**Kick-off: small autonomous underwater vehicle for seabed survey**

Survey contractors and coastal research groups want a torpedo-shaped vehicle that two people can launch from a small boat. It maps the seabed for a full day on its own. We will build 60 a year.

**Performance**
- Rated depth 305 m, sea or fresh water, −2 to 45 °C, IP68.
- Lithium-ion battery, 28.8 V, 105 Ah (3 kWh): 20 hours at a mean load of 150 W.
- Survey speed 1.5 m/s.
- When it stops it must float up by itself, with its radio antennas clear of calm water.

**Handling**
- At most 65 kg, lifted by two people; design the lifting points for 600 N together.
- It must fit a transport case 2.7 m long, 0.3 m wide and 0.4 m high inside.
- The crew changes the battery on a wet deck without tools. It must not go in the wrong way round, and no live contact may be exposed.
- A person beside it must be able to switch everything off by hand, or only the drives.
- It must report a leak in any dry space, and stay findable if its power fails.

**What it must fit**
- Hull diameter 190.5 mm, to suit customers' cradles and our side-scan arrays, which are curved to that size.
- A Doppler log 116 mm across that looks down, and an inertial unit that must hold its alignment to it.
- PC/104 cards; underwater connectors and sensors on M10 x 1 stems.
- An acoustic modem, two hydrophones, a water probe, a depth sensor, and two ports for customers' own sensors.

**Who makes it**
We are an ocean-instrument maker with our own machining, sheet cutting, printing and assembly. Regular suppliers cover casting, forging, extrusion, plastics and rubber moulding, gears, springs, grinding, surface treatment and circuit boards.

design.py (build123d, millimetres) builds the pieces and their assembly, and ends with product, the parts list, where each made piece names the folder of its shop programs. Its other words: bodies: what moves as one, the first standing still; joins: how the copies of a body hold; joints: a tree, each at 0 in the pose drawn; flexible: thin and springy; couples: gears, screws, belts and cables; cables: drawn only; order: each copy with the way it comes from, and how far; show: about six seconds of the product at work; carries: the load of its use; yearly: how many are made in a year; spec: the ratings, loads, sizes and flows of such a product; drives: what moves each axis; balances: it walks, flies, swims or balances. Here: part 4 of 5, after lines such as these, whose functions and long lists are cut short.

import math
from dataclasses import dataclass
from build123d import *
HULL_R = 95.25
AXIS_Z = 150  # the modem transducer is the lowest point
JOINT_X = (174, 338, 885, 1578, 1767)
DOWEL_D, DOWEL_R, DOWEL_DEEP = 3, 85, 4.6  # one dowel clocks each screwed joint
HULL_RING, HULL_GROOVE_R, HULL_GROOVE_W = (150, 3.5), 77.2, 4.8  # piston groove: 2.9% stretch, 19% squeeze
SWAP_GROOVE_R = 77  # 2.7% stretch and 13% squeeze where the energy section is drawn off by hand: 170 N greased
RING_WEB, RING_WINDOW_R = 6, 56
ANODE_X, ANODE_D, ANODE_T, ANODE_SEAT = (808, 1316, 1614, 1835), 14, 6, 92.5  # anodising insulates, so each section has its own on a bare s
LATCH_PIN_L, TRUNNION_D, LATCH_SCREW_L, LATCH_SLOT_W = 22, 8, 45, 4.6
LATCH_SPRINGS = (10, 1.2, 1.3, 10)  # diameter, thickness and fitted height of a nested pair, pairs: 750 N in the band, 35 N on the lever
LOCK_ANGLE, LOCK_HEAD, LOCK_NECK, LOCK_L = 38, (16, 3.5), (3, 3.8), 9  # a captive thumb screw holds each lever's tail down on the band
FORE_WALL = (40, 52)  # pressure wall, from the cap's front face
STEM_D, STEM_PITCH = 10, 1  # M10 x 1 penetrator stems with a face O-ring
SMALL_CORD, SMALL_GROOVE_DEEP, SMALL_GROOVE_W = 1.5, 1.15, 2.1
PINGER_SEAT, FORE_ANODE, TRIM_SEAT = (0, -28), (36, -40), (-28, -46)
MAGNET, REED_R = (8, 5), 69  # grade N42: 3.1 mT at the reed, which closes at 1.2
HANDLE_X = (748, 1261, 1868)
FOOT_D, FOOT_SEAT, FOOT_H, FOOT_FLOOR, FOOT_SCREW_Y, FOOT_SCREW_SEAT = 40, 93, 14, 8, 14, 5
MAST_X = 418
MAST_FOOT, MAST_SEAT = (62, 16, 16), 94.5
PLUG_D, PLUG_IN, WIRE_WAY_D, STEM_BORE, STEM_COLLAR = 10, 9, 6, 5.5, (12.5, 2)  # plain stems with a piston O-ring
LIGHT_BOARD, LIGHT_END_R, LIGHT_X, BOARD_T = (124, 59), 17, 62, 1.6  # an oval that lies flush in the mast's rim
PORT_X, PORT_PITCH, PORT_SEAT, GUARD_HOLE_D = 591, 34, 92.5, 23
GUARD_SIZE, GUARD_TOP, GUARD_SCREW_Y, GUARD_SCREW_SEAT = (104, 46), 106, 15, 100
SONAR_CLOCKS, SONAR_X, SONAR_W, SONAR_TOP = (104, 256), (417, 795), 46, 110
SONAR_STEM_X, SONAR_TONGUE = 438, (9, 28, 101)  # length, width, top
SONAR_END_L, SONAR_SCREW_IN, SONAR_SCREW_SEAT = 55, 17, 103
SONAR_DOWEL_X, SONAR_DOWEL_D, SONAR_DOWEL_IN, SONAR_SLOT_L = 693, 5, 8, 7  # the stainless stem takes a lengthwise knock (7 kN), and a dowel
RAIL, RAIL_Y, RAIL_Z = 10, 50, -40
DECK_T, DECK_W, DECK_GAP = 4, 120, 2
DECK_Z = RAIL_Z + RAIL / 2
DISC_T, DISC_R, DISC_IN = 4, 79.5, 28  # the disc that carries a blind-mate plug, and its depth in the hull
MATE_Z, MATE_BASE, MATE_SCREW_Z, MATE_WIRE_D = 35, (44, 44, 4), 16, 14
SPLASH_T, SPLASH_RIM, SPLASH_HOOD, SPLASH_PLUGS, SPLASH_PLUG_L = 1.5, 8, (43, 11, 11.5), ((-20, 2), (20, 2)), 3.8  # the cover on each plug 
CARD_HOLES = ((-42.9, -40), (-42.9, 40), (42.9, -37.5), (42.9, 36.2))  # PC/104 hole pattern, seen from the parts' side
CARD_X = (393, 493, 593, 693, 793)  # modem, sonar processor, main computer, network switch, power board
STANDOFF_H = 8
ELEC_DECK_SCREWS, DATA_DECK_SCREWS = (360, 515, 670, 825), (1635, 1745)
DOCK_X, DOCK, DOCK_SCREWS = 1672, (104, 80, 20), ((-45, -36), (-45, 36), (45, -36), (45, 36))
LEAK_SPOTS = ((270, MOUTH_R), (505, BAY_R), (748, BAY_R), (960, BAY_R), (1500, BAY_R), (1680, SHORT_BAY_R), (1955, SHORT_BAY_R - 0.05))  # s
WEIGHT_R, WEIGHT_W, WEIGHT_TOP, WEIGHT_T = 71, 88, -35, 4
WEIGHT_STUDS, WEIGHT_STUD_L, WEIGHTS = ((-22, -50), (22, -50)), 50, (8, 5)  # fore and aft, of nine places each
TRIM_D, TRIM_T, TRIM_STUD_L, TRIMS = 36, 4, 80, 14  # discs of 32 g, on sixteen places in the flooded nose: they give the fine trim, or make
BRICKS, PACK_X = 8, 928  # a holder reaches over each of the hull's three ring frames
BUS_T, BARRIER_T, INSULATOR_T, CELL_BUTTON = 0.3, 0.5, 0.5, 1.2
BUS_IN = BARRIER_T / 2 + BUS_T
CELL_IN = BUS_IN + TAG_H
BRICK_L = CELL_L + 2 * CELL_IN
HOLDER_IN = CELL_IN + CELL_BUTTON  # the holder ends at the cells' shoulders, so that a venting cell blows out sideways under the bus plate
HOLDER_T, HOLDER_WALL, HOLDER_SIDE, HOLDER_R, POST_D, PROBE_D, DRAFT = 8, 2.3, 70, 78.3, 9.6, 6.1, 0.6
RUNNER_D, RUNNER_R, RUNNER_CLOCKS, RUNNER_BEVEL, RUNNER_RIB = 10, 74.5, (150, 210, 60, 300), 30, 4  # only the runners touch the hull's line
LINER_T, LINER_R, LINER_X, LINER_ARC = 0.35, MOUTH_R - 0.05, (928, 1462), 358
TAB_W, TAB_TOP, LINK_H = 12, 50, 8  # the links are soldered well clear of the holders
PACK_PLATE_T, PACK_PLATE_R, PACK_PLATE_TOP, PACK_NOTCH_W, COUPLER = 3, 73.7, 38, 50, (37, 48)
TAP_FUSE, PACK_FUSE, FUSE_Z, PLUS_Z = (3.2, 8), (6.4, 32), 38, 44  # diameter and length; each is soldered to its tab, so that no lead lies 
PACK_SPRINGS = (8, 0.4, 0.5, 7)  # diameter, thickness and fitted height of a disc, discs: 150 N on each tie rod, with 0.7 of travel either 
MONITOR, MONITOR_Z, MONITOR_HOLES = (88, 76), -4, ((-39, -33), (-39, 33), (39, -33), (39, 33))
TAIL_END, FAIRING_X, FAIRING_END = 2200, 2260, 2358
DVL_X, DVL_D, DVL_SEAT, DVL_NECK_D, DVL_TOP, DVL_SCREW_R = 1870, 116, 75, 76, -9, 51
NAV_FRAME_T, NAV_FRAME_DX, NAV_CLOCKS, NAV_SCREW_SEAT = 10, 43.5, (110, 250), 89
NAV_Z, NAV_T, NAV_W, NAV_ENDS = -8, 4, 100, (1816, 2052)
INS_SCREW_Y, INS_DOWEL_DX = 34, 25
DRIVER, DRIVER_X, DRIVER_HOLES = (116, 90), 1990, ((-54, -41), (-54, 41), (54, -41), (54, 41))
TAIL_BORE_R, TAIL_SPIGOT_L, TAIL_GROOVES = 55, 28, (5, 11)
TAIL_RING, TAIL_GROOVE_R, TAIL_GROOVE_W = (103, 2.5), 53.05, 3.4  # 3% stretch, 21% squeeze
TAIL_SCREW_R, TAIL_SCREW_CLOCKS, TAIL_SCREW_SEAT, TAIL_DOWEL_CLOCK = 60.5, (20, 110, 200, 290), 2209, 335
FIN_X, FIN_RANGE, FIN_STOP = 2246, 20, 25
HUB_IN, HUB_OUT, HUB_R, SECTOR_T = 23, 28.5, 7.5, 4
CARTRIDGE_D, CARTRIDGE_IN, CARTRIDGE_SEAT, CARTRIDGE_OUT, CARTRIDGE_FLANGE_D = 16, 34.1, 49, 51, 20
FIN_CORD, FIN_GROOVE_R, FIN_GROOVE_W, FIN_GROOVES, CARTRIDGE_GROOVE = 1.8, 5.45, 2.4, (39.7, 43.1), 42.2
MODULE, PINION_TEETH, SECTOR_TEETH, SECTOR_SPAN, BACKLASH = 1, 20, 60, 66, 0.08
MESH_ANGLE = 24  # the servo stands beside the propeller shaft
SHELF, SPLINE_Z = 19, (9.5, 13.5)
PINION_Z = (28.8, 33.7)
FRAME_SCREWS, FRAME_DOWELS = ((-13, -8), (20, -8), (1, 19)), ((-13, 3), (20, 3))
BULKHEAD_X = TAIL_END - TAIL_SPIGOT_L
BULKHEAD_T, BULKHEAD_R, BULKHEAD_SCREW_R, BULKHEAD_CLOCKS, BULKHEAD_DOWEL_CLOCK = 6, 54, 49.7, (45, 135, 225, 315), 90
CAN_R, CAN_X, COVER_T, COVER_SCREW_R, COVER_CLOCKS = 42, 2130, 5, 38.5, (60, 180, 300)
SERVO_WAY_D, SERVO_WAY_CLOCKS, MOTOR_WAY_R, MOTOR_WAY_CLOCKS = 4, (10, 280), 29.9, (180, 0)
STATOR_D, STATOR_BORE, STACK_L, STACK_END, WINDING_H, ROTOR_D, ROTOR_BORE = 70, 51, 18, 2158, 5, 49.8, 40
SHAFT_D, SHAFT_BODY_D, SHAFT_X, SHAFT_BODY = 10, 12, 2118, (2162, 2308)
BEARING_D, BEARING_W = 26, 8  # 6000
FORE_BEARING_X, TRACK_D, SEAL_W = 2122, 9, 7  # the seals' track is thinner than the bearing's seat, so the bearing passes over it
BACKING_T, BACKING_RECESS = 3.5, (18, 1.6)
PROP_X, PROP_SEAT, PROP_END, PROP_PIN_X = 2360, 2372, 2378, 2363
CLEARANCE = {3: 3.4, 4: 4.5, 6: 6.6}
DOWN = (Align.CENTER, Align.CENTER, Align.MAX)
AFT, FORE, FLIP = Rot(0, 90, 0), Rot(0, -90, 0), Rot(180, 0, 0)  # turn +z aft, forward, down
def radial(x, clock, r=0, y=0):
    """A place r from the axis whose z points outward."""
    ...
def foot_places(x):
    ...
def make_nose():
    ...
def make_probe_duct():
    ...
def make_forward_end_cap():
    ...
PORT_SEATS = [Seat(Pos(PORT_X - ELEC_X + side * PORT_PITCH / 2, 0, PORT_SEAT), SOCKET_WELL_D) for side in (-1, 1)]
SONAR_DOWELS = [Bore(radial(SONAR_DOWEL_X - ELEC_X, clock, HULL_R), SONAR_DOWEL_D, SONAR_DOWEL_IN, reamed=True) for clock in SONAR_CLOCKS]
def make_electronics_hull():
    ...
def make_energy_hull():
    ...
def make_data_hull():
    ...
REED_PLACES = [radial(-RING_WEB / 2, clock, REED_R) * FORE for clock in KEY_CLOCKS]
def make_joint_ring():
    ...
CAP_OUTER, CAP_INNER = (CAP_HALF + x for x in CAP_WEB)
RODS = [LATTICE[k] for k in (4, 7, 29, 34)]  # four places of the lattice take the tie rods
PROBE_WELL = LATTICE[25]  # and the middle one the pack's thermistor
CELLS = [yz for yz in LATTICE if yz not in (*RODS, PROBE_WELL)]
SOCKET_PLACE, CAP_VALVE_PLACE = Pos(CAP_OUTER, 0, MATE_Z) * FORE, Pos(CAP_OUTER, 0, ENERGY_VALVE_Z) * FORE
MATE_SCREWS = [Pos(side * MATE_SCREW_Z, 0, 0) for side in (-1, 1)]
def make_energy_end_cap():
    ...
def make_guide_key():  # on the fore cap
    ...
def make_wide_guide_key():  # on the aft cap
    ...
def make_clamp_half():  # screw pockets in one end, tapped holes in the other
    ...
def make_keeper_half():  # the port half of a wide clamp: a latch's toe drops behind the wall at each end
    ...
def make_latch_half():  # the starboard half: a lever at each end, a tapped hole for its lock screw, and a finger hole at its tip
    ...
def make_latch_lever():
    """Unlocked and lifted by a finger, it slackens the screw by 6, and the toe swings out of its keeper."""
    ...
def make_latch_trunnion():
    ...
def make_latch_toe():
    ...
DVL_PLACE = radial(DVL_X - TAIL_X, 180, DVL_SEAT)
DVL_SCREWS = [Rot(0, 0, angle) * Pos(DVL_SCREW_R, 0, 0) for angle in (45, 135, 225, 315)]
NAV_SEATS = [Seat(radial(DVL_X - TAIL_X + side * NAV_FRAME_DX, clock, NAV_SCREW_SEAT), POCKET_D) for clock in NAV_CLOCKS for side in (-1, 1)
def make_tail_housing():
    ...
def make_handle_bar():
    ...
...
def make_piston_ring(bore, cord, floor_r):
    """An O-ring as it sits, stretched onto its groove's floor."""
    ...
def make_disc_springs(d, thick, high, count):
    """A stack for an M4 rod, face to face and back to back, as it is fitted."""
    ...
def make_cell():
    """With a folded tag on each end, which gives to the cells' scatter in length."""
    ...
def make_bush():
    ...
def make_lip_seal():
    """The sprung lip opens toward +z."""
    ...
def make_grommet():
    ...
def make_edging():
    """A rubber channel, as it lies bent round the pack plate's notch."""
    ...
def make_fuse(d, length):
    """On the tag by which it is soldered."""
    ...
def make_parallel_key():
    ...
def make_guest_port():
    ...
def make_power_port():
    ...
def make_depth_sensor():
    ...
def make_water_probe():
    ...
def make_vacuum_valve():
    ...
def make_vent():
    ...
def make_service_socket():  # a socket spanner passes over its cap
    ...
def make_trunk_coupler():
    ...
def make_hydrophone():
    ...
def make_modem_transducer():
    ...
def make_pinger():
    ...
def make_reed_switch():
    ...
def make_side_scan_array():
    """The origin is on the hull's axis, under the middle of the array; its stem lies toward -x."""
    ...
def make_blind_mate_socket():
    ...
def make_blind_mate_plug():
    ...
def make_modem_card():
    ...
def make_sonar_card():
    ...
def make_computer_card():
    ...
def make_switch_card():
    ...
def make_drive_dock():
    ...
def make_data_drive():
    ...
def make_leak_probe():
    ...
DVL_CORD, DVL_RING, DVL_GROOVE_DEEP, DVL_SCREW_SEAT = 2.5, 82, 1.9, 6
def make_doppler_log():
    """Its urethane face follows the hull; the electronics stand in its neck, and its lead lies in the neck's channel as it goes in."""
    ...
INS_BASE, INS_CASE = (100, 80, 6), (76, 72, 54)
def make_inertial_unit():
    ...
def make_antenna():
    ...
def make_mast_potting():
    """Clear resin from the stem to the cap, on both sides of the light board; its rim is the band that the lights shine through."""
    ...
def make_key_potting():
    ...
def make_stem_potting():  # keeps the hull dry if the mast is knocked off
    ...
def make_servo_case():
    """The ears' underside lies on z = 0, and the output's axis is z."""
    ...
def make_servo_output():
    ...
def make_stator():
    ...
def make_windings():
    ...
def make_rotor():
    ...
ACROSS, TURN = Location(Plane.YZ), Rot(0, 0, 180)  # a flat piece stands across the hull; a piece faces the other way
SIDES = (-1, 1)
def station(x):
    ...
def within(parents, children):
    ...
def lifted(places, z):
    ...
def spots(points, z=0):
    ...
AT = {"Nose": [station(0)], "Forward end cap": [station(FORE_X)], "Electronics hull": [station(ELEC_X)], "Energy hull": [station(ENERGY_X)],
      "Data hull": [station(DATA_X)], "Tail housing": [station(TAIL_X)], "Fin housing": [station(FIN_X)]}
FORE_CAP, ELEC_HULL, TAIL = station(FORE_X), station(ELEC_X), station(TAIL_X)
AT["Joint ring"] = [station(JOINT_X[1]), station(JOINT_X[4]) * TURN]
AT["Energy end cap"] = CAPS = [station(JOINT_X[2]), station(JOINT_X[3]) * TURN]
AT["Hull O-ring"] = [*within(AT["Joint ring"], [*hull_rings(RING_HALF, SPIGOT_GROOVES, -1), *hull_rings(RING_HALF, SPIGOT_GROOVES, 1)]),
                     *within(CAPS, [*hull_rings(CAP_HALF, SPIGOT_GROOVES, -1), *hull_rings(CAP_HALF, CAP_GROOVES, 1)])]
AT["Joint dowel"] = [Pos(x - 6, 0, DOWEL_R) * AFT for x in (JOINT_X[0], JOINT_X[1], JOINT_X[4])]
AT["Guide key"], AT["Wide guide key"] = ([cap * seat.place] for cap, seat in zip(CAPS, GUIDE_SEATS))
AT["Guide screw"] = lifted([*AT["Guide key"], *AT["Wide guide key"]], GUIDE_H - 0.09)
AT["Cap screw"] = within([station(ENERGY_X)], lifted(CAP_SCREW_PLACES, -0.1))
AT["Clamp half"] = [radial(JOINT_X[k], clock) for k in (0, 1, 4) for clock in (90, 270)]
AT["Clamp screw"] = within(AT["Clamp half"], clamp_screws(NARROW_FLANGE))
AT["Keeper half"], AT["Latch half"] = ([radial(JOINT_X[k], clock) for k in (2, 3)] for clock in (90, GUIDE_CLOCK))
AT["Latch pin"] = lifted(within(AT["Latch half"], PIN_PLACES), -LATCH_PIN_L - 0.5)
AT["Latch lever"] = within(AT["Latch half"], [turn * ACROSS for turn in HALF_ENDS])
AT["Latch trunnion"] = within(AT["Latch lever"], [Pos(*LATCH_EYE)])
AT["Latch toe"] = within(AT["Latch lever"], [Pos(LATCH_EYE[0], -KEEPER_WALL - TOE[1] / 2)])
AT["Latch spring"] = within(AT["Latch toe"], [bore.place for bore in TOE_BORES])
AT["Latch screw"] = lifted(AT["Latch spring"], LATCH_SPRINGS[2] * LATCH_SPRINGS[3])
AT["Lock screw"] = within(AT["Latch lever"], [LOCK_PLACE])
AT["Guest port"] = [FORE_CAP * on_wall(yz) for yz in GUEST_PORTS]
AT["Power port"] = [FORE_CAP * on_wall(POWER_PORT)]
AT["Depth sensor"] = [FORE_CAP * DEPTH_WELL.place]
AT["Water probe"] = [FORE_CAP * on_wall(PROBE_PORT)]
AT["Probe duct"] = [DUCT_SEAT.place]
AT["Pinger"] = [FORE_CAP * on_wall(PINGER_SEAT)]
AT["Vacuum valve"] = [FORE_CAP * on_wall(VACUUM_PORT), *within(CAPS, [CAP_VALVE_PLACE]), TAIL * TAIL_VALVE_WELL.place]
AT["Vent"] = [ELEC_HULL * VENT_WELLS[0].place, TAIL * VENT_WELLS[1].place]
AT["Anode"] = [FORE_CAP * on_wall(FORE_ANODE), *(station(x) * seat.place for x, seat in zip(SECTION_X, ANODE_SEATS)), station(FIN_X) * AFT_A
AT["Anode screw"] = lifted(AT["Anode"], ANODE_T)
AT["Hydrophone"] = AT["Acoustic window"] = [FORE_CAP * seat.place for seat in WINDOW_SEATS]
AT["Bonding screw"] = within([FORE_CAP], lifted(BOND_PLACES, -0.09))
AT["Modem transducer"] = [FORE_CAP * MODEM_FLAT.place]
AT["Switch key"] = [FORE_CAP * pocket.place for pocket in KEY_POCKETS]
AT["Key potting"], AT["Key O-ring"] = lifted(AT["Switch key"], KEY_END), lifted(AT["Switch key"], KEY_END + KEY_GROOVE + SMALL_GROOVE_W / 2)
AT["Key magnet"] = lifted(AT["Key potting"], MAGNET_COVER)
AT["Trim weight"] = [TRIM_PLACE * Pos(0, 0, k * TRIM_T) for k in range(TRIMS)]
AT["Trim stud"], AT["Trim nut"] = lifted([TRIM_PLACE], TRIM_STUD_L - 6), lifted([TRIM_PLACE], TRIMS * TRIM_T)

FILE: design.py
AT["Reed switch"] = within([station(JOINT_X[1])], REED_PLACES)
AT["Service socket"] = [ELEC_HULL * seat.place for seat in PORT_SEATS]
STEMS = [(name, k + 1) for name in ("Guest port", "Depth sensor", "Water probe", "Vacuum valve", "Vent", "Hydrophone", "Modem transducer", "Service socket") for k in range(len(AT[name]))]
FACE_RING_Z = SMALL_GROOVE_DEEP / 2
AT["Stem O-ring"] = lifted([AT[name][k - 1] for name, k in STEMS], FACE_RING_Z)
AT["Power port O-ring"] = lifted(AT["Power port"], FACE_RING_Z)

# Handles, mast, service port, side-scan arrays
AT["Handle bar"] = [Pos(x, 0, FOOT_SEAT + FOOT_FLOOR) for x in HANDLE_X]
AT["Handle foot"] = [place for x in HANDLE_X for place in foot_places(x)]
AT["Handle screw"] = within(AT["Handle foot"], [Pos(0, 0, 0.1) * FLIP])
AT["Foot screw"] = within(AT["Handle foot"], [seat.place for seat in FOOT_SEATS])
AT["Mast"] = AT["Mast potting"] = AT["Mast cap"] = [station(MAST_X)]
AT["Mast foot"] = [Pos(MAST_X, 0, MAST_SEAT)]
AT["Mast foot screw"] = within(AT["Mast foot"], [seat.place for seat in MAST_FOOT_SEATS])
AT["Mast screw"] = within(AT["Mast"], MAST_SIDE_SCREWS)
AT["Mast stem"] = AT["Stem potting"] = [Pos(MAST_X, 0, MAST_SEAT - PLUG_IN)]
AT["Light board"] = [station(MAST_X) * LIGHT_PLACE]
AT["Antenna"] = lifted(AT["Light board"], BOARD_T)
AT["Port guard"] = [station(PORT_X)]
AT["Guard screw"] = [Pos(PORT_X, side * GUARD_SCREW_Y, GUARD_SCREW_SEAT) for side in SIDES]
AT["Side-scan array"] = [radial(sum(SONAR_X) / 2, clock) for clock in SONAR_CLOCKS]
AT["Sonar dowel"] = lifted(within([ELEC_HULL], [bore.place for bore in SONAR_DOWELS]), 0.5 - SONAR_DOWEL_IN)
AT["Sonar end"] = [place for clock in SONAR_CLOCKS for place in (radial(SONAR_X[0], clock) * TURN, radial(SONAR_X[1], clock))]
AT["Sonar screw"] = within(AT["Sonar end"], [Pos(SONAR_SCREW_IN, 0, SONAR_SCREW_SEAT)])
PLUG_RING_Z = PLUG_GROOVE + SMALL_GROOVE_W / 2
AT["Plug O-ring"] = [*lifted(AT["Mast stem"], PLUG_RING_Z), *(radial(SONAR_STEM_X, clock, HULL_R - PLUG_IN + PLUG_RING_Z) for clock in SONAR_CLOCKS)]

# Chassis
DECK_TOP = DECK_Z + DECK_T
AT["Long rail"] = [Pos(ELEC_RAIL[0], side * RAIL_Y, RAIL_Z) for side in SIDES]
AT["Short rail"] = [Pos(DATA_RAIL[0], side * RAIL_Y, RAIL_Z) for side in SIDES]
AT["Electronics deck"], AT["Data deck"] = [Pos(ELEC_RAIL[0], 0, DECK_Z)], [Pos(DATA_RAIL[0], 0, DECK_Z)]
AT["Plug disc"] = [station(ELEC_RAIL[1]) * ACROSS, station(DATA_RAIL[0]) * TURN * ACROSS]
AT["Ring screw"] = within(AT["Joint ring"], [Pos(-RING_WEB / 2, side * RAIL_Y, RAIL_Z) * FORE for side in SIDES])
AT["Disc screw"] = within(AT["Plug disc"], [Pos(side * RAIL_Y, RAIL_Z, DISC_T) for side in SIDES])
AT["Deck screw"] = [Pos(x, side * RAIL_Y, DECK_TOP) for x in (*ELEC_DECK_SCREWS, *DATA_DECK_SCREWS) for side in SIDES]
AT["Ballast weight"] = [disc * Pos(0, 0, DISC_T + k * WEIGHT_T) for disc, count in zip(AT["Plug disc"], WEIGHTS) for k in range(count)]
AT["Ballast screw"] = within(within(AT["Plug disc"], spots(WEIGHT_STUDS)), [FLIP])
AT["Ballast nut"] = [disc * spot for disc, count in zip(AT["Plug disc"], WEIGHTS) for spot in spots(WEIGHT_STUDS, DISC_T + count * WEIGHT_T)]
AT["Blind-mate plug"] = within(AT["Plug disc"], [Pos(0, MATE_Z, DISC_T) * Rot(0, 0, 90)])
AT["Splash cover"] = lifted(AT["Plug disc"], DISC_T)
AT["Splash O-ring"] = within(AT["Splash cover"], spots(SPLASH_PLUGS, SPLASH_GROOVE + SMALL_GROOVE_W / 2))
AT["Blind-mate socket"] = within(CAPS, [SOCKET_PLACE])
AT["Socket O-ring"] = lifted(AT["Blind-mate socket"], FACE_RING_Z)
AT["Connector screw"] = within([*AT["Blind-mate plug"], *AT["Blind-mate socket"]], lifted(MATE_SCREWS, MATE_BASE[2]))
CARDS = ("Modem card", "Sonar card", "Computer card", "Switch card", "Power board")
AT.update({name: [Pos(x, 0, DECK_TOP + STANDOFF_H)] for name, x in zip(CARDS, CARD_X)})
AT["Drive dock"] = AT["Data drive"] = [Pos(DOCK_X, 0, DECK_TOP)]
AT["Dock screw"] = spots(DOCK_POSTS, DECK_TOP + 2)
AT["Leak probe"] = [Pos(x, 0, -floor) for x, floor in LEAK_SPOTS]

# Battery pack
BRICK_X = [PACK_X + k * BRICK_L for k in range(BRICKS)]
AT["Cell"] = [Pos(x + CELL_IN, y, z) * AFT for x in BRICK_X for y, z in CELLS]
AT["Cell holder"] = [place for x in BRICK_X for place in (station(x + HOLDER_IN) * ACROSS, station(x + BRICK_L - HOLDER_IN) * TURN * ACROSS)]
AT["Cell insulator"] = [station(x + BRICK_L - HOLDER_IN) * ACROSS for x in BRICK_X]
AT["Bus plate"] = [station(x + dx) * ACROSS for x in BRICK_X for dx in (BUS_IN - BUS_T, BRICK_L - BUS_IN)]
AT["Brick barrier"] = [station(x - BARRIER_T / 2) * ACROSS for x in BRICK_X[1:]]
AT["Bus link"] = within(AT["Brick barrier"], [Pos(0, TAB_TOP - LINK_H / 2)])
FUSE_PLACES = [Pos(x + BUS_IN, 0, FUSE_Z) * AFT for x in BRICK_X]  # on each brick's minus tab
AT["Pack fuse"], AT["Tap fuse"] = FUSE_PLACES[:1], FUSE_PLACES[1:]
AT["Pack cover"] = [station(PACK_X), station(PACK_END) * TURN]
AT["Pack runner"] = [radial(RUNNER_X, clock, RUNNER_R) * AFT for clock in RUNNER_CLOCKS]
AT["Hull liner"] = [radial(LINER_X[0], 180)]
ROD_L = 595
AT["Tie rod"] = [Pos(JOINT_X[2] + CAP_INNER - 6, y, z) * FORE for y, z in RODS]
AT["Pack spacer"] = [Pos(x, y, z) * AFT for x in (PACK_X - SPACER_L, PACK_END) for y, z in RODS]
AT["Pack plate"] = AT["Plate edging"] = [station(PACK_PLATE_X) * ACROSS]
AT["Pack spring"] = within(AT["Pack plate"], spots(RODS, PACK_PLATE_T))
AT["Pack nut"] = lifted(AT["Pack spring"], PACK_SPRINGS[2] * PACK_SPRINGS[3])
AT["Trunk coupler"] = within(AT["Pack plate"], [COUPLER_PLACE])
AT["Tray rail"] = [Pos(PACK_X, 0, TRAY_RAIL_Z) * radial(0, clock, HOLDER_SIDE) for clock in (90, 270)]
AT["Tray screw"] = within(AT["Tray rail"], [bore.place for bore in TRAY_RAIL_BORES])
AT["Battery monitor"] = within(AT["Pack plate"], [Pos(0, MONITOR_Z, PACK_PLATE_T + STANDOFF_H)])
AT["Pack thermistor"] = [Pos(PACK_X + HOLDER_IN, *PROBE_WELL) * AFT, Pos(PACK_END - HOLDER_IN, *PROBE_WELL) * FORE]

# Navigation and tail controller
NAV_TOP = NAV_Z + NAV_T
AT["Doppler log"] = [TAIL * DVL_PLACE]
AT["Doppler O-ring"] = lifted(AT["Doppler log"], DVL_GROOVE_DEEP / 2)
AT["Doppler screw"] = within(AT["Doppler log"], lifted(DVL_SCREWS, DVL_SCREW_SEAT))
AT["Navigation frame"] = [station(DVL_X + side * NAV_FRAME_DX) * ACROSS for side in SIDES]
AT["Bonded seal"] = [TAIL * seat.place for seat in NAV_SEATS]
AT["Flank screw"] = lifted(AT["Bonded seal"], 1)
AT["Navigation plate"], AT["Inertial unit"] = [Pos(DVL_X, 0, NAV_Z)], [Pos(DVL_X, 0, NAV_TOP)]
AT["Navigation dowel"] = [Pos(DVL_X + side * INS_DOWEL_DX, 0, NAV_TOP - 10) for side in SIDES]
AT["Inertial unit screw"] = within(AT["Inertial unit"], spots(INS_SCREWS, INS_BASE[2]))
AT["Tail controller"] = [Pos(DRIVER_X, 0, NAV_TOP + STANDOFF_H)]
BOARD_POSTS = [*within([AT[name][0] for name in CARDS], spots(CARD_HOLES)), *within(AT["Battery monitor"], spots(MONITOR_HOLES)), *within(AT["Tail controller"], spots(DRIVER_HOLES))]
AT["Standoff"], AT["Board screw"] = lifted(BOARD_POSTS, -STANDOFF_H), lifted(BOARD_POSTS, BOARD_T)

# Fins and their drives
FINS = AT["Fin shaft"] = AT["Fin spar"] = AT["Seal cartridge"] = [radial(FIN_X, clock) for clock in FIN_CLOCKS]
PAIRS = (FINS[0], FINS[2])  # the rudder's and the elevator's driven shaft
AT["Top fin"], AT["Fin"] = FINS[:1], FINS[1:]
AT["Fin screw"] = within(FINS, [FIN_SCREW * Pos(0, 0, -0.09)])
AT["Fin bush"] = within(FINS, [Pos(0, 0, CARTRIDGE_OUT), Pos(0, 0, CARTRIDGE_IN) * FLIP])
AT["Fin seal"] = within(FINS, [Pos(0, 0, z + FIN_GROOVE_W / 2) for z in FIN_GROOVES])
AT["Cartridge O-ring"] = lifted(FINS, CARTRIDGE_GROOVE + SMALL_GROOVE_W / 2)
AT["Yoke"] = [PAIRS[0] * TURN, PAIRS[1]]
AT["Yoke pin"] = within(FINS, [Pos(-SPRING_PIN_L / 2, 0, PIN_Z) * FORE])
AT["Sector gear"] = lifted(PAIRS, HUB_OUT)
BULKHEAD = station(BULKHEAD_X)
AT["Servo frame"] = AT["Motor housing"] = [BULKHEAD]
AT["Servo case"] = within([BULKHEAD], SERVO_PLACES)
AT["Servo output"] = within(AT["Servo case"], [Rot(0, 0, 180 / PINION_TEETH - MESH_ANGLE)])
AT["Servo screw"] = within(AT["Servo case"], lifted(EAR_HOLES, 2))
AT["Pinion"] = lifted(AT["Servo output"], PINION_Z[0] - SHELF)
AT["Pinion screw"] = lifted(AT["Pinion"], PINION_H)
AT["Frame screw"] = [Pos(CAN_FLOOR + 0.1, *yz) * FORE for yz in FRAME_SCREWS]
AT["Bulkhead dowel"] = [*(Pos(CAN_FLOOR, *yz) * AFT for yz in FRAME_DOWELS), radial(CAN_FLOOR, BULKHEAD_DOWEL_CLOCK, BULKHEAD_SCREW_R) * AFT]
AT["Bulkhead screw"] = [radial(CAN_FLOOR, clock, BULKHEAD_SCREW_R) * FORE for clock in BULKHEAD_CLOCKS]
AT["Tail O-ring"] = [station(TAIL_END - back - TAIL_GROOVE_W / 2) * AFT for back in TAIL_GROOVES]
AT["Tail dowel"] = [radial(TAIL_END - 4, TAIL_DOWEL_CLOCK, TAIL_SCREW_R) * AFT]
AT["Tail screw"] = [station(FIN_X) * seat.place for seat in SCALLOPS]
AT["Tail fairing"] = [radial(FAIRING_X, clock) for clock in (0, 180)]
AT["Fairing screw"] = within(AT["Tail fairing"], lifted(FAIRING_SCREW_PLACES, -0.09))

# Propeller drive
AT["Motor stator"] = AT["Motor windings"] = [station(STACK_END) * FORE]
AT["Motor rotor"], AT["Rotor hub"] = [station(STACK_END + 2) * FORE], [station(HUB_X)]
AT["Motor cover"] = [station(CAN_X)]
AT["Grommet"] = within(AT["Motor cover"], GROMMET_PLACES)
AT["Lead sleeve"] = [radial(CAN_X - COVER_T - 1, clock, COVER_SCREW_R) * AFT for clock in SERVO_WAY_CLOCKS]
AT["Cover screw"] = [radial(CAN_X - COVER_T, clock, COVER_SCREW_R) * FORE for clock in COVER_CLOCKS]
AT["Propeller shaft"] = [station(SHAFT_X)]
AT["Rotor key"] = [station(SHAFT_X) * KEY_SLOT.place]
AT["Bearing inner ring"] = AT["Bearing outer ring"] = [station(x) * AFT for x in (FORE_BEARING_X, SHAFT_BODY[1])]
AT["Shaft circlip"] = [station(x) * AFT for x in (FORE_BEARING_X - 1, CIRCLIP_X)]
AT["Bore circlip"] = [station(CIRCLIP_X) * AFT]
AT["Backing ring"] = [station(x) * AFT for x in BACKING_X[:2]]
AT["Shaft seal"] = lifted(AT["Backing ring"], BACKING_T)
AT["Propeller"], AT["Drive pin"], AT["Propeller nut"] = [station(PROP_X)], [Pos(PROP_PIN_X, 0, -10)], [station(PROP_END) * AFT]


def placed(name, piece):
    return [Pos(0, 0, AXIS_Z) * place * piece for place in AT[name]]


if __name__ == "__main__":
    m3x8, m3x6_button = make_cap_screw(3, 8), make_button_screw(3, 6)
    m4x10, m4x12, m4x20 = (make_cap_screw(4, length) for length in (10, 12, 20))
    m4_nut, fin = make_nut(4, 7, 5), make_fin()
    assembly = Compound(children=[
        *placed("Energy hull", make_energy_hull()),  # Energy hull
        *placed("Nose", make_nose()),  # Nose
        *placed("Forward end cap", make_forward_end_cap()),  # Forward end cap
        *placed("Electronics hull", make_electronics_hull()),  # Electronics hull
        *placed("Data hull", make_data_hull()),  # Data hull
        *placed("Tail housing", make_tail_housing()),  # Tail housing
        *placed("Fin housing", make_fin_housing()),  # Fin housing
        *placed("Tail fairing", make_tail_fairing()),  # Tail fairing
        *placed("Fairing screw", make_sunk_screw(3, 10)),  # Fairing screw
        *placed("Joint ring", make_joint_ring()),  # Joint ring
        *placed("Energy end cap", make_energy_end_cap()),  # Energy end cap
        *placed("Hull O-ring", make_piston_ring(*HULL_RING, SWAP_GROOVE_R)),  # Hull O-ring
        *placed("Joint dowel", make_pin(DOWEL_D, 12)),  # Joint dowel
        *placed("Guide key", make_guide_key()),  # Guide key
        *placed("Wide guide key", make_wide_guide_key()),  # Wide guide key
        *placed("Guide screw", make_sunk_screw(3, 10)),  # Guide screw
        *placed("Cap screw", make_sunk_screw(4, 12)),  # Cap screw
        *placed("Clamp half", make_clamp_half()),  # Clamp half
        *placed("Clamp screw", m4x20),  # Clamp screw
        *placed("Keeper half", make_keeper_half()),  # Keeper half
        *placed("Latch half", make_latch_half()),  # Latch half
        *placed("Latch lever", make_latch_lever()),  # Latch lever
        *placed("Latch pin", make_pin(DOWEL_D, LATCH_PIN_L)),  # Latch pin
        *placed("Latch trunnion", make_latch_trunnion()),  # Latch trunnion
        *placed("Latch toe", make_latch_toe()),  # Latch toe
        *placed("Latch spring", make_disc_springs(*LATCH_SPRINGS)),  # Latch spring
        *placed("Latch screw", make_cap_screw(4, LATCH_SCREW_L)),  # Latch screw
        *placed("Lock screw", make_lock_screw()),  # Lock screw
        *placed("Guest port", make_guest_port()),  # Guest port
        *placed("Power port", make_power_port()),  # Power port
        *placed("Depth sensor", make_depth_sensor()),  # Depth sensor
        *placed("Water probe", make_water_probe()),  # Water probe
        *placed("Probe duct", make_probe_duct()),  # Probe duct
        *placed("Pinger", make_pinger()),  # Pinger
        *placed("Vacuum valve", make_vacuum_valve()),  # Vacuum valve
        *placed("Vent", make_vent()),  # Vent
        *placed("Anode", sleeve(ANODE_D, CLEARANCE[4], ANODE_T)),  # Anode
        *placed("Anode screw", m4x12),  # Anode screw
        *placed("Hydrophone", make_hydrophone()),  # Hydrophone
        *placed("Acoustic window", make_acoustic_window()),  # Acoustic window
        *placed("Bonding screw", make_sunk_screw(3, 8)),  # Bonding screw
        *placed("Modem transducer", make_modem_transducer()),  # Modem transducer
        *placed("Switch key", make_switch_key()),  # Switch key
        *placed("Key magnet", make_pin(*MAGNET)),  # Key magnet
        *placed("Key potting", make_key_potting()),  # Key potting
        *placed("Key O-ring", make_o_ring(13.5, SMALL_CORD)),  # Key O-ring
        *placed("Reed switch", make_reed_switch()),  # Reed switch
        *placed("Stem O-ring", make_o_ring(12, SMALL_CORD)),  # Stem O-ring
        *placed("Power port O-ring", make_o_ring(18, SMALL_CORD)),  # Power port O-ring
        *placed("Handle bar", make_handle_bar()),  # Handle bar
        *placed("Handle foot", make_handle_foot()),  # Handle foot
        *placed("Handle screw", make_sunk_screw(6, 20)),  # Handle screw
        *placed("Foot screw", m4x12),  # Foot screw
        *placed("Mast", make_mast()),  # Mast
        *placed("Mast cap", make_mast_cap()),  # Mast cap
        *placed("Mast potting", make_mast_potting()),  # Mast potting
        *placed("Light board", make_light_board()),  # Light board

        *placed("Antenna", make_antenna()),  # Antenna
        *placed("Mast foot", make_mast_foot()),  # Mast foot
        *placed("Mast foot screw", m4x20),  # Mast foot screw
        *placed("Mast screw", make_button_screw(3, 8)),  # Mast screw
        *placed("Mast stem", make_mast_stem()),  # Mast stem
        *placed("Stem potting", make_stem_potting()),  # Stem potting
        *placed("Plug O-ring", make_o_ring(7.5, SMALL_CORD)),  # Plug O-ring
        *placed("Service socket", make_service_socket()),  # Service socket
        *placed("Port guard", make_port_guard()),  # Port guard
        *placed("Guard screw", m4x12),  # Guard screw
        *placed("Side-scan array", make_side_scan_array()),  # Side-scan array
        *placed("Sonar dowel", make_pin(SONAR_DOWEL_D, 14)),  # Sonar dowel
        *placed("Sonar end", make_sonar_end()),  # Sonar end
        *placed("Sonar screw", make_cap_screw(4, 16)),  # Sonar screw
        *placed("Long rail", make_long_rail()),  # Long rail
        *placed("Short rail", make_short_rail()),  # Short rail
        *placed("Electronics deck", make_electronics_deck()),  # Electronics deck
        *placed("Data deck", make_data_deck()),  # Data deck
        *placed("Plug disc", make_plug_disc()),  # Plug disc
        *placed("Splash cover", make_splash_cover()),  # Splash cover
        *placed("Splash O-ring", make_o_ring(13.5, SMALL_CORD)),  # Splash O-ring
        *placed("Ring screw", m4x12),  # Ring screw
        *placed("Disc screw", m4x12),  # Disc screw
        *placed("Deck screw", m4x10),  # Deck screw
        *placed("Ballast weight", make_ballast_weight()),  # Ballast weight
        *placed("Ballast screw", make_hexagon_bolt(6, WEIGHT_STUD_L, 10, 4)),  # Ballast screw
        *placed("Ballast nut", make_nut(6, 10, 5.2, collar=1.8)),  # Ballast nut
        *placed("Trim weight", make_trim_weight()),  # Trim weight
        *placed("Trim stud", make_pin(4, TRIM_STUD_L, DOWN)),  # Trim stud
        *placed("Trim nut", m4_nut),  # Trim nut
        *placed("Blind-mate plug", make_blind_mate_plug()),  # Blind-mate plug
        *placed("Blind-mate socket", make_blind_mate_socket()),  # Blind-mate socket
        *placed("Socket O-ring", make_o_ring(16, SMALL_CORD)),  # Socket O-ring
        *placed("Connector screw", m4x10),  # Connector screw
        *placed("Modem card", make_modem_card()),  # Modem card
        *placed("Sonar card", make_sonar_card()),  # Sonar card
        *placed("Computer card", make_computer_card()),  # Computer card
        *placed("Switch card", make_switch_card()),  # Switch card
        *placed("Power board", make_power_board()),  # Power board
        *placed("Standoff", make_hexagon_standoff_male_standoff()),  # Standoff
        *placed("Board screw", m3x6_button),  # Board screw
        *placed("Drive dock", make_drive_dock()),  # Drive dock
        *placed("Data drive", make_data_drive()),  # Data drive
        *placed("Dock screw", m3x6_button),  # Dock screw
        *placed("Leak probe", make_leak_probe()),  # Leak probe
        *placed("Cell", make_cell()),  # Cell
        *placed("Cell holder", make_cell_holder()),  # Cell holder
        *placed("Bus plate", make_bus_plate()),  # Bus plate
        *placed("Bus link", make_bus_link()),  # Bus link
        *placed("Cell insulator", make_cell_insulator()),  # Cell insulator
        *placed("Brick barrier", make_brick_barrier()),  # Brick barrier
        *placed("Pack fuse", make_fuse(*PACK_FUSE)),  # Pack fuse
        *placed("Tap fuse", make_fuse(*TAP_FUSE)),  # Tap fuse
        *placed("Pack cover", make_pack_cover()),  # Pack cover
        *placed("Pack runner", make_pack_runner()),  # Pack runner
        *placed("Hull liner", make_hull_liner()),  # Hull liner
        *placed("Tie rod", make_pin(4, ROD_L, DOWN)),  # Tie rod
        *placed("Pack spacer", make_pack_spacer()),  # Pack spacer
        *placed("Pack plate", make_pack_plate()),  # Pack plate
        *placed("Plate edging", make_edging()),  # Plate edging
        *placed("Trunk coupler", make_trunk_coupler()),  # Trunk coupler
        *placed("Pack spring", make_disc_springs(*PACK_SPRINGS)),  # Pack spring
        *placed("Pack nut", m4_nut),  # Pack nut
        *placed("Tray rail", make_tray_rail()),  # Tray rail
        *placed("Tray screw", make_tapping_screw()),  # Tray screw
        *placed("Battery monitor", make_battery_monitor()),  # Battery monitor
        *placed("Pack thermistor", make_pin(PROBE_D, 30)),  # Pack thermistor
        *placed("Doppler log", make_doppler_log()),  # Doppler log
        *placed("Doppler O-ring", make_o_ring(DVL_RING, DVL_CORD)),  # Doppler O-ring
        *placed("Doppler screw", m4x12),  # Doppler screw
        *placed("Navigation frame", make_navigation_frame()),  # Navigation frame
        *placed("Bonded seal", sleeve(7, 4.1, 1)),  # Bonded seal
        *placed("Flank screw", make_cap_screw(4, 30)),  # Flank screw
        *placed("Navigation plate", make_navigation_plate()),  # Navigation plate
        *placed("Navigation dowel", make_pin(DOWEL_D, 14)),  # Navigation dowel
        *placed("Inertial unit", make_inertial_unit()),  # Inertial unit
        *placed("Inertial unit screw", m4x20),  # Inertial unit screw
        *placed("Tail controller", make_tail_controller()),  # Tail controller
        *placed("Top fin", fin),  # Top fin
        *placed("Fin", fin),  # Fin
        *placed("Fin spar", make_fin_spar()),  # Fin spar
        *placed("Fin screw", make_sunk_screw(3, 8)),  # Fin screw
        *placed("Fin shaft", make_fin_shaft()),  # Fin shaft
        *placed("Seal cartridge", make_seal_cartridge()),  # Seal cartridge
        *placed("Fin bush", make_bush()),  # Fin bush
        *placed("Fin seal", make_o_ring(8, FIN_CORD)),  # Fin seal
        *placed("Cartridge O-ring", make_o_ring(13.5, SMALL_CORD)),  # Cartridge O-ring
        *placed("Yoke", make_yoke()),  # Yoke
        *placed("Yoke pin", make_spring_pin_pin()),  # Yoke pin
        *placed("Sector gear", make_sector_gear()),  # Sector gear
        *placed("Pinion", make_pinion()),  # Pinion
        *placed("Pinion screw", m3x6_button),  # Pinion screw
        *placed("Servo frame", make_servo_frame()),  # Servo frame
        *placed("Servo case", make_servo_case()),  # Servo case
        *placed("Servo output", make_servo_output()),  # Servo output
        *placed("Servo screw", m3x8),  # Servo screw
        *placed("Frame screw", make_sunk_screw(3, 12)),  # Frame screw
        *placed("Motor housing", make_motor_housing()),  # Motor housing
        *placed("Bulkhead dowel", make_pin(DOWEL_D, 10)),  # Bulkhead dowel
        *placed("Bulkhead screw", make_cap_screw(3, 12)),  # Bulkhead screw
        *placed("Tail O-ring", make_piston_ring(*TAIL_RING, TAIL_GROOVE_R)),  # Tail O-ring
        *placed("Tail dowel", make_pin(DOWEL_D, 8)),  # Tail dowel
        *placed("Tail screw", make_cap_screw(4, 16)),  # Tail screw
        *placed("Motor stator", make_stator()),  # Motor stator
        *placed("Motor windings", make_windings()),  # Motor windings
        *placed("Motor rotor", make_rotor()),  # Motor rotor
        *placed("Rotor hub", make_rotor_hub()),  # Rotor hub
        *placed("Rotor key", make_parallel_key()),  # Rotor key
        *placed("Motor cover", make_motor_cover()),  # Motor cover
        *placed("Grommet", make_grommet()),  # Grommet
        *placed("Lead sleeve", sleeve(SERVO_WAY_D, 3, CAN_L + COVER_T + 2)),  # Lead sleeve
        *placed("Cover screw", make_cap_screw(3, 12)),  # Cover screw
        *placed("Propeller shaft", make_propeller_shaft()),  # Propeller shaft
        *placed("Bearing inner ring", make_bearing_ring(15.1, SHAFT_D)),  # Bearing inner ring
        *placed("Bearing outer ring", make_bearing_ring(BEARING_D, 15.8)),  # Bearing outer ring
        *placed("Shaft circlip", make_external_circlip_ring()),  # Shaft circlip
        *placed("Bore circlip", make_internal_circlip_ring()),  # Bore circlip
        *placed("Backing ring", make_backing_ring()),  # Backing ring
        *placed("Shaft seal", make_lip_seal()),  # Shaft seal
        *placed("Propeller", make_propeller()),  # Propeller
        *placed("Drive pin", make_pin(DOWEL_D, 20)),  # Drive pin
        *placed("Propeller nut", make_nut(6, 10, 4.8, dome=12)),  # Propeller nut
    ])


# ================================================================ The product
AL, STAINLESS = "aluminium 6061-T6", "stainless steel 316"
URETHANE = "TPU"
YELLOW, YELLOW_PLASTIC, ORANGE, BLACK = "#c4cf1c paint", "#c4cf1c plastic", "#e2401c plastic", "black paint"
ANODISED, BLACK_PLASTIC, BLACK_STEEL = "black anodised aluminium", "black plastic", "blackened steel"
MOTOR = "frameless torque motor 70 x 18, bore 40, 1.25 N m, Hall sensors, 28 V winding"
SERVO = "brushless servo 35 x 15, 7.4 V, steel gears 67:1, 2 N m stall, absolute magnetic encoder, side lead"
DRIVE = "1 TB solid-state drive in a latched carrier, with its Ethernet dock"
SHAFT_THREAD = {"male": True, "d": 6, "pitch": 1, "from": [PROP_SEAT + 2 - SHAFT_X, 0, 0], "to": [SHAFT_END - SHAFT_X, 0, 0]}
NUT_THREAD = {"male": False, "d": 6, "pitch": 1, "from": [0, 0, 0], "to": [0, 0, 10]}
LOCK_THREAD = {"male": True, "d": 4, "pitch": 0.7, "from": [0, 0, -LOCK_NECK[1]], "to": [0, 0, -LOCK_L]}
STANDOFF_STUD = {"male": True, "d": 3, "pitch": 0.5, "from": [0, 0, -0.75], "to": [0, 0, -6]}
TRIM_THREAD = {"male": False, "d": 4, "pitch": 0.7, "from": [FORE_WALL[0], *TRIM_SEAT], "to": [FORE_WALL[0] + 7.2, *TRIM_SEAT]}
ROD_THREADS = [{"male": False, "d": 4, "pitch": 0.7, "from": [CAP_INNER, y, z], "to": [CAP_INNER - 7.2, y, z]} for y, z in RODS]


def made(folder, material, finish):
    return {"folder": folder, "material": material, "finish": finish}


def unit(name, material, finish, grams, threads=()):
    return {"bought": name, "material": material, "finish": finish, "grams": grams, **({"threads": threads} if threads else {})}


def a4(name, finish="stainless steel"):
    return {"bought": name, "material": STAINLESS, "finish": finish}


def locked(name, finish="stainless steel"):
    return a4(f"{name} with thread lock", finish)


def nitrile(size):
    return {"bought": f"ORING {size}", "material": "rubber NBR"}


def stem(length, d=STEM_D, pitch=STEM_PITCH):
    return [{"male": True, "d": d, "pitch": pitch, "from": [0, 0, 0], "to": [0, 0, -length]}]


def socket_thread(top):
    return {"male": False, "d": 3, "pitch": 0.5, "from": [0, 0, top], "to": [0, 0, top - 6]}


def copies(name, first=1, count=None):
    """The names of all copies of a piece, or of count of them."""
    return [f"{name}-{k}" for k in range(first, first + count if count else len(AT[name]) + 1)]


def share(name, k, count):
    """The k-th set (from 1) of count copies."""
    return copies(name, (k - 1) * count + 1, count)


def place_of(copy):
    name, _, k = copy.rpartition("-")
    return AT[name][int(k) - 1]


def outward(copy, way=1):
    return [round(way * v, 4) for v in Plane(place_of(copy)).z_dir]


def point(place, x=0, y=0, z=0):
    """A point given about a place, in the product's frame."""
    return [round(v, 2) for v in (Pos(0, 0, AXIS_Z) * place * Pos(x, y, z)).position]


# ---- Order of assembly
FROM_FORE, FROM_AFT, FROM_ABOVE, FROM_BELOW = [-1, 0, 0], [1, 0, 0], [0, 0, 1], [0, 0, -1]


def put(names, way=None, travel=40):
    return {"put": [names] if isinstance(names, str) else names, **({"from": way, "travel": travel} if way else {})}


def axial(names, way=1, travel=40):
    """Steps that bring these copies along their own axes; those that come from one side go together."""
    sides = {}
    for copy in [names] if isinstance(names, str) else names:
        sides.setdefault(tuple(outward(copy, way)), []).append(copy)
    return [put(group, list(side), travel) for side, group in sides.items()]


def stretched(names):
    """O-rings and circlips are opened over their seats."""
    return {"put": names, "in_place": "opened"}


def unit_of(name, steps, way, travel):
    """A sub-assembly that is built aside and then brought in."""
    return [{"group": name, "steps": steps}, put(f"@{name}", way, travel)]


def sealed(copy):
    """A unit on a threaded stem, over its O-ring."""
    name, _, k = copy.rpartition("-")
    return [*axial(f"Stem O-ring-{STEMS.index((name, int(k))) + 1}"), *axial(copy)]


def handle(k):
    steps = [put(f"Handle bar-{k}"), put(share("Handle foot", k, 2), FROM_BELOW), *axial(share("Handle screw", k, 2))]
    return [*unit_of(f"handle {k}", steps, FROM_ABOVE, 40), *axial(share("Foot screw", k, 4))]


def leak_probe(k, travel):
    return {"put": [f"Leak probe-{k}"], "path": [[0, 0, 60], [travel, 0, 0]]}


def board(name, k):
    return [*axial(share("Standoff", k, 4), travel=70), *axial(f"{name}-1", travel=70), *axial(share("Board screw", k, 4), travel=70)]


def cartridge(k):
    steps = [put(f"Seal cartridge-{k}"), stretched([*share("Fin seal", k, 2), f"Cartridge O-ring-{k}"]), *axial(share("Fin bush", k, 2))]
    return unit_of(f"cartridge {k}", steps, outward(f"Seal cartridge-{k}"), 40)


def moulded_fin(k):
    return unit_of(f"fin {k}", [put(f"Fin spar-{k}"), put(FIN_SKINS[k - 1], outward(f"Fin spar-{k}"), 100)], outward(f"Fin spar-{k}"), 70)


def servo(k):
    return [*axial([f"Servo case-{k}", f"Servo output-{k}"]), *axial(share("Servo screw", k, 2)), *axial(f"Pinion-{k}"), *axial(f"Pinion screw-{k}")]


def bearing(k, way):
    return [put([f"Bearing inner ring-{k}", f"Bearing outer ring-{k}"], way, 90), stretched([f"Shaft circlip-{k}"])]


def brick(k):
    first, second = share("Cell holder", k, 2)
    low, high = share("Bus plate", k, 2)
    steps = [put(first), put(share("Cell", k, len(CELLS)), FROM_AFT, 80), put(second, FROM_AFT, 50), put(f"Cell insulator-{k}", FROM_AFT), put(low, FROM_FORE), put(high, FROM_AFT)]
    if k in PROBED_BRICKS:
        steps += axial(PROBED_BRICKS[k], -1)
    if k < BRICKS:
        steps += axial([f"Brick barrier-{k}", f"Bus link-{k}"])
    return unit_of(f"brick {k}", steps, FROM_AFT, ROD_L)


def energy_cap(k):
    return [put(f"Energy end cap-{k}"), stretched(share("Hull O-ring", k + 2, 4)), *axial(GUIDE_KEYS[k - 1]), *axial(f"Guide screw-{k}"), *sealed(f"Vacuum valve-{k + 1}"),
            *axial(f"Socket O-ring-{k}"), *axial(f"Blind-mate socket-{k}"), *axial(share("Connector screw", k + 2, 2))]


def anode(k):
    return [*axial(f"Anode-{k}"), *axial(f"Anode screw-{k}")]


def deck_on_rails(deck_name, rails, screws):
    return [put(deck_name), put(copies(rails), FROM_BELOW), *axial(screws)]


def stacked(names, travel=60):
    return [step for copy in names for step in axial(copy, travel=travel)]


def ballast(k):
    """Goes on from the battery joint, with the chassis in its hull; the splash cover follows."""
    return [*stacked(copies("Ballast weight", sum(WEIGHTS[:k - 1]) + 1, WEIGHTS[k - 1])), *axial(share("Ballast nut", k, 2)),
            *unit_of(f"splash cover {k}", [put(f"Splash cover-{k}"), stretched(share("Splash O-ring", k, 2))], outward(f"Plug disc-{k}"), 60)]


def chassis_ends(k):
    ring = [put(f"Joint ring-{k}"), stretched(share("Hull O-ring", k, 4)), *axial(f"Joint dowel-{k + 1}")]
    return [*unit_of(f"ring {k}", ring, outward(f"Plug disc-{k}", -1), 40), *axial(share("Ring screw", k, 2)),
            *unit_of(f"disc {k}", [put(f"Plug disc-{k}"), *axial(share("Ballast screw", k, 2), travel=60)], outward(f"Plug disc-{k}"), 40), *axial(share("Disc screw", k, 2)), *axial(f"Blind-mate plug-{k}"), *axial(share("Connector screw", k, 2))]


def clamp(k):
    return [*axial(share("Clamp half", k, 2), travel=110), *axial(share("Clamp screw", k, 4), travel=60)]


def sideways(copy):
    return [round(v, 4) for v in Plane(place_of(copy)).x_dir]


def lever(n):
    return [*unit_of(f"lever {n}", [put(f"Latch lever-{n}"), *axial(f"Latch trunnion-{n}")], sideways(f"Latch lever-{n}"), 30), *axial(share("Latch pin", n, 2))]


def wide_clamp(k):
    """Each latch screw is set so that its springs stand 13 high; its nylon patch keeps the setting, and lets it be set again."""
    ends = (2 * k - 1, 2 * k)
    toes = [step for n in ends for step in (put(f"Latch toe-{n}", sideways(f"Latch toe-{n}")), put(f"Latch spring-{n}", sideways(f"Latch toe-{n}")), *axial(f"Latch screw-{n}", travel=60))]
    half = [put(f"Latch half-{k}"), *(step for n in ends for step in lever(n))]
    return [*axial(f"Keeper half-{k}", travel=110), *unit_of(f"latch half {k}", half, outward(f"Latch half-{k}"), 110), *toes, *axial(share("Lock screw", k, 2))]


FIN_SKINS = ["Top fin-1", *copies("Fin")]
FUSES = ["Pack fuse-1", *copies("Tap fuse")]
GUIDE_KEYS = ["Guide key-1", "Wide guide key-1"]
PROBED_BRICKS = {1: "Pack thermistor-1", BRICKS: "Pack thermistor-2"}
SERVO_MODULE = [put("Servo frame-1"), *servo(1), *servo(2), put("Motor housing-1", FROM_FORE), put(copies("Bulkhead dowel"), FROM_FORE, 60), *axial(copies("Frame screw"), travel=60),
                put(["Motor stator-1", "Motor windings-1"], FROM_FORE, 50), put(copies("Lead sleeve"), FROM_FORE, 60)]
FIN_UNIT = [put("Fin housing-1"), *(step for k in range(1, 5) for step in cartridge(k)),
            put("Yoke-2", FROM_FORE, 110), put("Yoke-1", FROM_FORE, 110), put(copies("Sector gear"), FROM_FORE, 110),
            *axial(copies("Fin shaft")), put(copies("Yoke pin"), FROM_FORE, 100),
            *unit_of("shaft line", [put("Propeller shaft-1"), *axial("Rotor key-1"), *bearing(2, FROM_AFT)], FROM_AFT, 260),
            stretched(["Bore circlip-1"]), *(put(f"{name}-{k}", FROM_AFT, 80) for k in (1, 2) for name in ("Backing ring", "Shaft seal")),
            *unit_of("servo module", SERVO_MODULE, FROM_FORE, 130), *axial(copies("Bulkhead screw"), travel=60),
            *unit_of("rotor", [put("Rotor hub-1"), put("Motor rotor-1", FROM_FORE)], FROM_FORE, 60), *bearing(1, FROM_FORE),
            *unit_of("motor cover", [put("Motor cover-1"), *axial(copies("Grommet"))], FROM_FORE, 40),
            *axial(copies("Cover screw")), stretched(copies("Tail O-ring")), put("Tail dowel-1", FROM_FORE, 15),
            *anode(6), *axial(copies("Tail fairing"), travel=70), *axial(copies("Fairing screw"))]
NAVIGATION = [put("Navigation plate-1"), *axial(copies("Navigation dowel")), put(copies("Navigation frame"), FROM_BELOW), *axial("Inertial unit-1"),
              *axial(copies("Inertial unit screw"), travel=70), *board("Tail controller", 7)]
# The fin unit's leads are long enough to be joined to the controller outside the front mouth; they fold under the plate as it goes in.
# The Doppler log's lead goes through its well first, is drawn forward as the log rises, and is plugged into the inertial unit's front, 60 inside the open mouth.
# The flank screws stay loose until the Doppler log has found its dowels
TAIL_SECTION = [put("Tail housing-1"), leak_probe(7, -220), *sealed("Vacuum valve-4"), *sealed("Vent-2"), *anode(5), *handle(3), *unit_of("fin unit", FIN_UNIT, FROM_AFT, 100), *axial(copies("Tail screw"), travel=200),
                *unit_of("navigation", NAVIGATION, FROM_FORE, 300), *axial(copies("Bonded seal")), *axial(copies("Flank screw")),
                *axial("Doppler O-ring-1"), *axial("Doppler log-1", travel=100), *axial(copies("Doppler screw")), *(step for k in range(1, 5) for step in moulded_fin(k)), *axial(copies("Fin screw"), travel=150),
                *axial("Drive pin-1", travel=110), put("Propeller-1", FROM_AFT), *axial("Propeller nut-1")]
DATA_CHASSIS = [*deck_on_rails("Data deck-1", "Short rail", copies("Deck screw", 9)), put(["Drive dock-1", "Data drive-1"], FROM_ABOVE, 20),
                *axial(copies("Dock screw"), travel=25), *chassis_ends(2)]
PACK = [*energy_cap(1), put(copies("Tie rod"), FROM_AFT), put(share("Pack spacer", 1, 4), FROM_AFT, ROD_L), *(step for k in range(1, BRICKS + 1) for step in brick(k)),
        put(FUSES, FROM_ABOVE), {"put": ["Pack cover-1"], "path": [[0, 0, 20], [5, 0, 0], [0, 0, 20]]}, put("Pack cover-2", FROM_ABOVE),
        *axial(copies("Tray rail")), *axial(copies("Tray screw")), put(copies("Pack runner"), FROM_AFT, ROD_L), put(share("Pack spacer", 2, 4), FROM_AFT, 100),
        *unit_of("monitor", [put("Pack plate-1"), put("Plate edging-1", FROM_ABOVE), *axial("Trunk coupler-1"), *board("Battery monitor", 6)], FROM_AFT, 60), *axial(copies("Pack spring")), *axial(copies("Pack nut"))]
ELEC_CHASSIS = [*deck_on_rails("Electronics deck-1", "Long rail", copies("Deck screw", 1, 8)), *(step for k, name in enumerate(CARDS) for step in board(name, k + 1)),
                *chassis_ends(1), *axial(copies("Reed switch"))]
MAST = [put("Mast-1"), *axial("Mast stem-1", -1), *axial("Light board-1"), *axial("Antenna-1"), *({"put": [resin], "in_place": "poured"} for resin in ("Stem potting-1", "Mast potting-1")),
        *axial("Mast cap-1"), stretched(["Plug O-ring-1"])]
SONARS = [step for k in (1, 2) for step in unit_of(f"array {k}", [put(f"Side-scan array-{k}"), stretched([f"Plug O-ring-{k + 1}"])], outward(f"Side-scan array-{k}"), 40)]

# The hull's own leads reach out of its front mouth, where each is plugged in before its card goes in
ELEC_SECTION = [put("Electronics hull-1"), leak_probe(2, -200), leak_probe(3, 160), *axial(copies("Sonar dowel")), *SONARS, *axial(copies("Sonar end")), *axial(copies("Sonar screw")),
                *sealed("Service socket-1"), *sealed("Service socket-2"), *sealed("Vent-1"), *anode(2), *axial("Port guard-1"), *axial(copies("Guard screw")),
                *axial("Mast foot-1"), *axial(copies("Mast foot screw")), *unit_of("mast", MAST, FROM_ABOVE, 50), *axial(copies("Mast screw")), *handle(1),
                *unit_of("electronics chassis", ELEC_CHASSIS, FROM_FORE, 580), *ballast(1)]
FORE_STEMS = ("Guest port-1", "Guest port-2", "Depth sensor-1", "Water probe-1", "Vacuum valve-1", "Hydrophone-1", "Hydrophone-2", "Modem transducer-1")
KEYS = [step for k in (1, 2) for step in unit_of(f"key {k}", [put(f"Switch key-{k}"), *axial(f"Key magnet-{k}", -1), {"put": [f"Key potting-{k}"], "in_place": "poured"}, stretched([f"Key O-ring-{k}"])],
                                                 outward(f"Switch key-{k}"), 30)]
FORE_SECTION = [put("Forward end cap-1"), leak_probe(1, 100), *(step for copy in FORE_STEMS for step in sealed(copy)), *axial("Power port O-ring-1"), *axial("Power port-1"), *axial("Pinger-1"),
                *anode(1), {"put": copies("Acoustic window"), "in_place": "poured"}, *axial(copies("Bonding screw")), put("Joint dowel-1", FROM_FORE),
                *axial("Trim stud-1"), *stacked([*copies("Trim weight"), "Trim nut-1"], 80), *KEYS]
ORDER = [put("Energy hull-1"), leak_probe(4, -100), leak_probe(5, 110), put("Hull liner-1", FROM_FORE, 600), *handle(2), *anode(3), *unit_of("battery", PACK, FROM_FORE, 700),
         *unit_of("aft cap", energy_cap(2), FROM_AFT, 60), *axial(copies("Cap screw")),
         *unit_of("data section", [put("Data hull-1"), leak_probe(6, 120), *anode(4), *unit_of("data chassis", DATA_CHASSIS, FROM_AFT, 220), *ballast(2)], FROM_AFT, 70), *wide_clamp(2),
         *unit_of("tail section", TAIL_SECTION, FROM_AFT, 60), *clamp(3),
         *unit_of("electronics section", ELEC_SECTION, FROM_FORE, 70), *wide_clamp(1),
         *unit_of("forward section", FORE_SECTION, FROM_FORE, 90), *clamp(2), *unit_of("nose", [put("Nose-1"), *axial("Probe duct-1", travel=200)], FROM_FORE, 120), *clamp(1)]

# ---- Joins
SECTIONS = ("Nose-1", "Forward end cap-1", "Electronics hull-1", "Energy hull-1", "Data hull-1", "Tail housing-1")
BANDS = (share("Clamp half", 1, 2), share("Clamp half", 2, 2), ("Keeper half-1", "Latch half-1"), ("Keeper half-2", "Latch half-2"), share("Clamp half", 3, 2))
BRICK_CELLS = [(k, cell) for k in range(1, BRICKS + 1) for cell in share("Cell", k, len(CELLS))]
JOINS = [*([half, section, "clamp"] for k, band in enumerate(BANDS) for half in band for section in SECTIONS[k:k + 2]),
         *([a, b, "press"] for a, b in (
             *zip(copies("Joint dowel"), ("Forward end cap-1", *copies("Joint ring"))), ("Tail dowel-1", "Fin housing-1"), ("Probe duct-1", "Nose-1"),
             *((pin, f"Latch half-{k}") for k in (1, 2) for pin in share("Latch pin", k, 4)), *((pin, "Electronics hull-1") for pin in copies("Sonar dowel")),
             *((part, "Motor housing-1") for part in (*copies("Bulkhead dowel"), *copies("Lead sleeve"))), *((pin, "Navigation plate-1") for pin in copies("Navigation dowel")),
             *((part, "Fin housing-1") for part in (*copies("Seal cartridge"), *copies("Shaft seal"))),
             *((bush, f"Seal cartridge-{k}") for k in range(1, 5) for bush in share("Fin bush", k, 2)), *zip(copies("Yoke pin"), copies("Fin shaft")),
             *zip(copies("Sector gear"), copies("Fin shaft")[::2]), *((ring, "Propeller shaft-1") for ring in (*copies("Bearing inner ring"), "Drive pin-1")),
             *((ring, seat) for k in (1, 2) for ring in share("Splash O-ring", k, 2) for seat in (f"Splash cover-{k}", f"Plug disc-{k}")),
             *((f"Key O-ring-{k}", seat) for k in (1, 2) for seat in (f"Switch key-{k}", "Forward end cap-1")))),
         *([a, b, "glue"] for a, b in (
             ("Motor stator-1", "Motor housing-1"), ("Motor rotor-1", "Rotor hub-1"), *((f"Acoustic window-{k}", seat) for k in (1, 2) for seat in (f"Hydrophone-{k}", "Forward end cap-1")),
             *((f"Key {part}-{k}", f"Switch key-{k}") for k in (1, 2) for part in ("magnet", "potting")),
             ("Mast potting-1", "Mast-1"), ("Mast cap-1", "Mast potting-1"), ("Light board-1", "Mast potting-1"), ("Antenna-1", "Light board-1"),
             ("Stem potting-1", "Mast stem-1"), ("Mast stem-1", "Mast-1"), *zip(copies("Leak probe"), (SECTIONS[k] for k in (1, 2, 2, 3, 3, 4, 5))), ("Hull liner-1", "Energy hull-1"),
             ("Plate edging-1", "Pack plate-1"), *((cover, holder) for cover, k in zip(copies("Pack cover"), (2, BRICKS - 1)) for holder in share("Cell holder", k, 2)),
             ("Pack thermistor-1", "Cell holder-1"), ("Pack thermistor-2", f"Cell holder-{2 * BRICKS}"), *zip(copies("Cell insulator"), copies("Cell holder")[1::2]),
             *zip(copies("Brick barrier"), copies("Bus plate")[1::2]), *((cell, holder) for k, cell in BRICK_CELLS for holder in share("Cell holder", k, 2)))),
         *([skin, spar, "overmould"] for skin, spar in zip(FIN_SKINS, copies("Fin spar"))),
         ["Bore circlip-1", "Fin housing-1", "snap"], *([fuse, plate, "solder"] for fuse, plate in zip(FUSES, copies("Bus plate")[::2])),
         # a pad is soldered to each tag of each cell, and a link between the tabs of two bricks
         *([plate, cell, "solder"] for k, cell in BRICK_CELLS for plate in share("Bus plate", k, 2)),
         *([f"Bus link-{k}", plate, "solder"] for k in range(1, BRICKS) for plate in copies("Bus plate", 2 * k, 2))]

# ---- Electrics
# Rails:
#   28.8 V (24 to 33.6 V): the pack, with a 30 A fuse on its minus tab and a 1 A fuse on each tap's tab -> battery monitor, 20 A fuse, whose protector opens the pack's switch by itself
#     -> both blind-mate sockets, dead until both plugs are in and the main key closes the fore sense loop
#     3.3 V, battery monitor: its converter and controller lie behind a switch of their own, which the main key starts and only the protector or a charger holds on.
#       With the key out or the pack empty it is off, and the protector in shipping mode: 5 uA, or 17 uA with the key left in (6 years for the last 1 Ah)
#     forward, 10 A fuse: power board (main key's reed -> main switch) -> power port 5 A, guest ports 1 A each
#     charge socket -> 15 A fuse and ideal diode -> the pack: 10 A, 12 hours
#     aft, 15 A fuse: tail controller. The ON line switches inertial unit, Doppler log, data dock and logic; the RUN line only the motor bridge (13 A peak) and the servos, with a soft start
#   12 V 2 A, power board: modem card, sonar card, mast lights (0.5 A fuse)    5 V 3 A, power board: computer card, switch card
#   7.4 V 3 A, tail controller: both servos, 1.5 A each at their limit    12 V and 3.3 V, tail controller: gate drivers, logic, Hall sensors, data dock
# Drives: motor <- three phase leads from the bridge, Hall sensors -> controller; each servo with its encoder <- one lead from the controller
# Sensors: arrays -> sonar card; modem transducer, hydrophones -> modem card; antennas, depth sensor, water probe, leak probes 1 to 3 -> computer card;
#   Doppler log -> inertial unit -> dock's Ethernet port; thermistors, taps, leak probes 4 and 5 -> battery monitor; leak probes 6 and 7 -> tail controller. The probes of one input lie in parallel.
# Ethernet, the switch card's eight ports: both guest ports, power port, service socket, computer, sonar and modem cards, and the trunk to the data dock
# Stop: pulling the main key switches all off. Pulling the arming key, or the watchdog after an abort, lets go of RUN; navigation, recording and leak alarms go on.
# Leads go through grommets, sleeves and stems with their crimped contacts, which are then snapped into the plugs' housings.
RED, GREY, BLUE, BLACK_LEAD = "red rubber", "grey rubber", "blue rubber", "black rubber"


def lead(d, finish, *corners):
    """A cable along straight runs, bent round at each corner; corners are counted from the hull's axis."""
    corners = [Vector(p) for p in corners]
    runs = [b - a for a, b in zip(corners, corners[1:])]
    turns = [0, *(math.tan(math.radians(a.get_angle(b)) / 2) for a, b in zip(runs, runs[1:])), 0]
    through = []
    for start, run, before, after in zip(corners, runs, turns, turns[1:]):
        radius, way = min(4 * d, 0.96 * run.length / max(before + after, 0.01)), run.normalized()
        for along in (radius * before, run.length - radius * after):
            through.append(["hull", point(Pos(start + way * along)), [round(v, 3) for v in way]])
    return {"d": d, "finish": finish, "through": through}
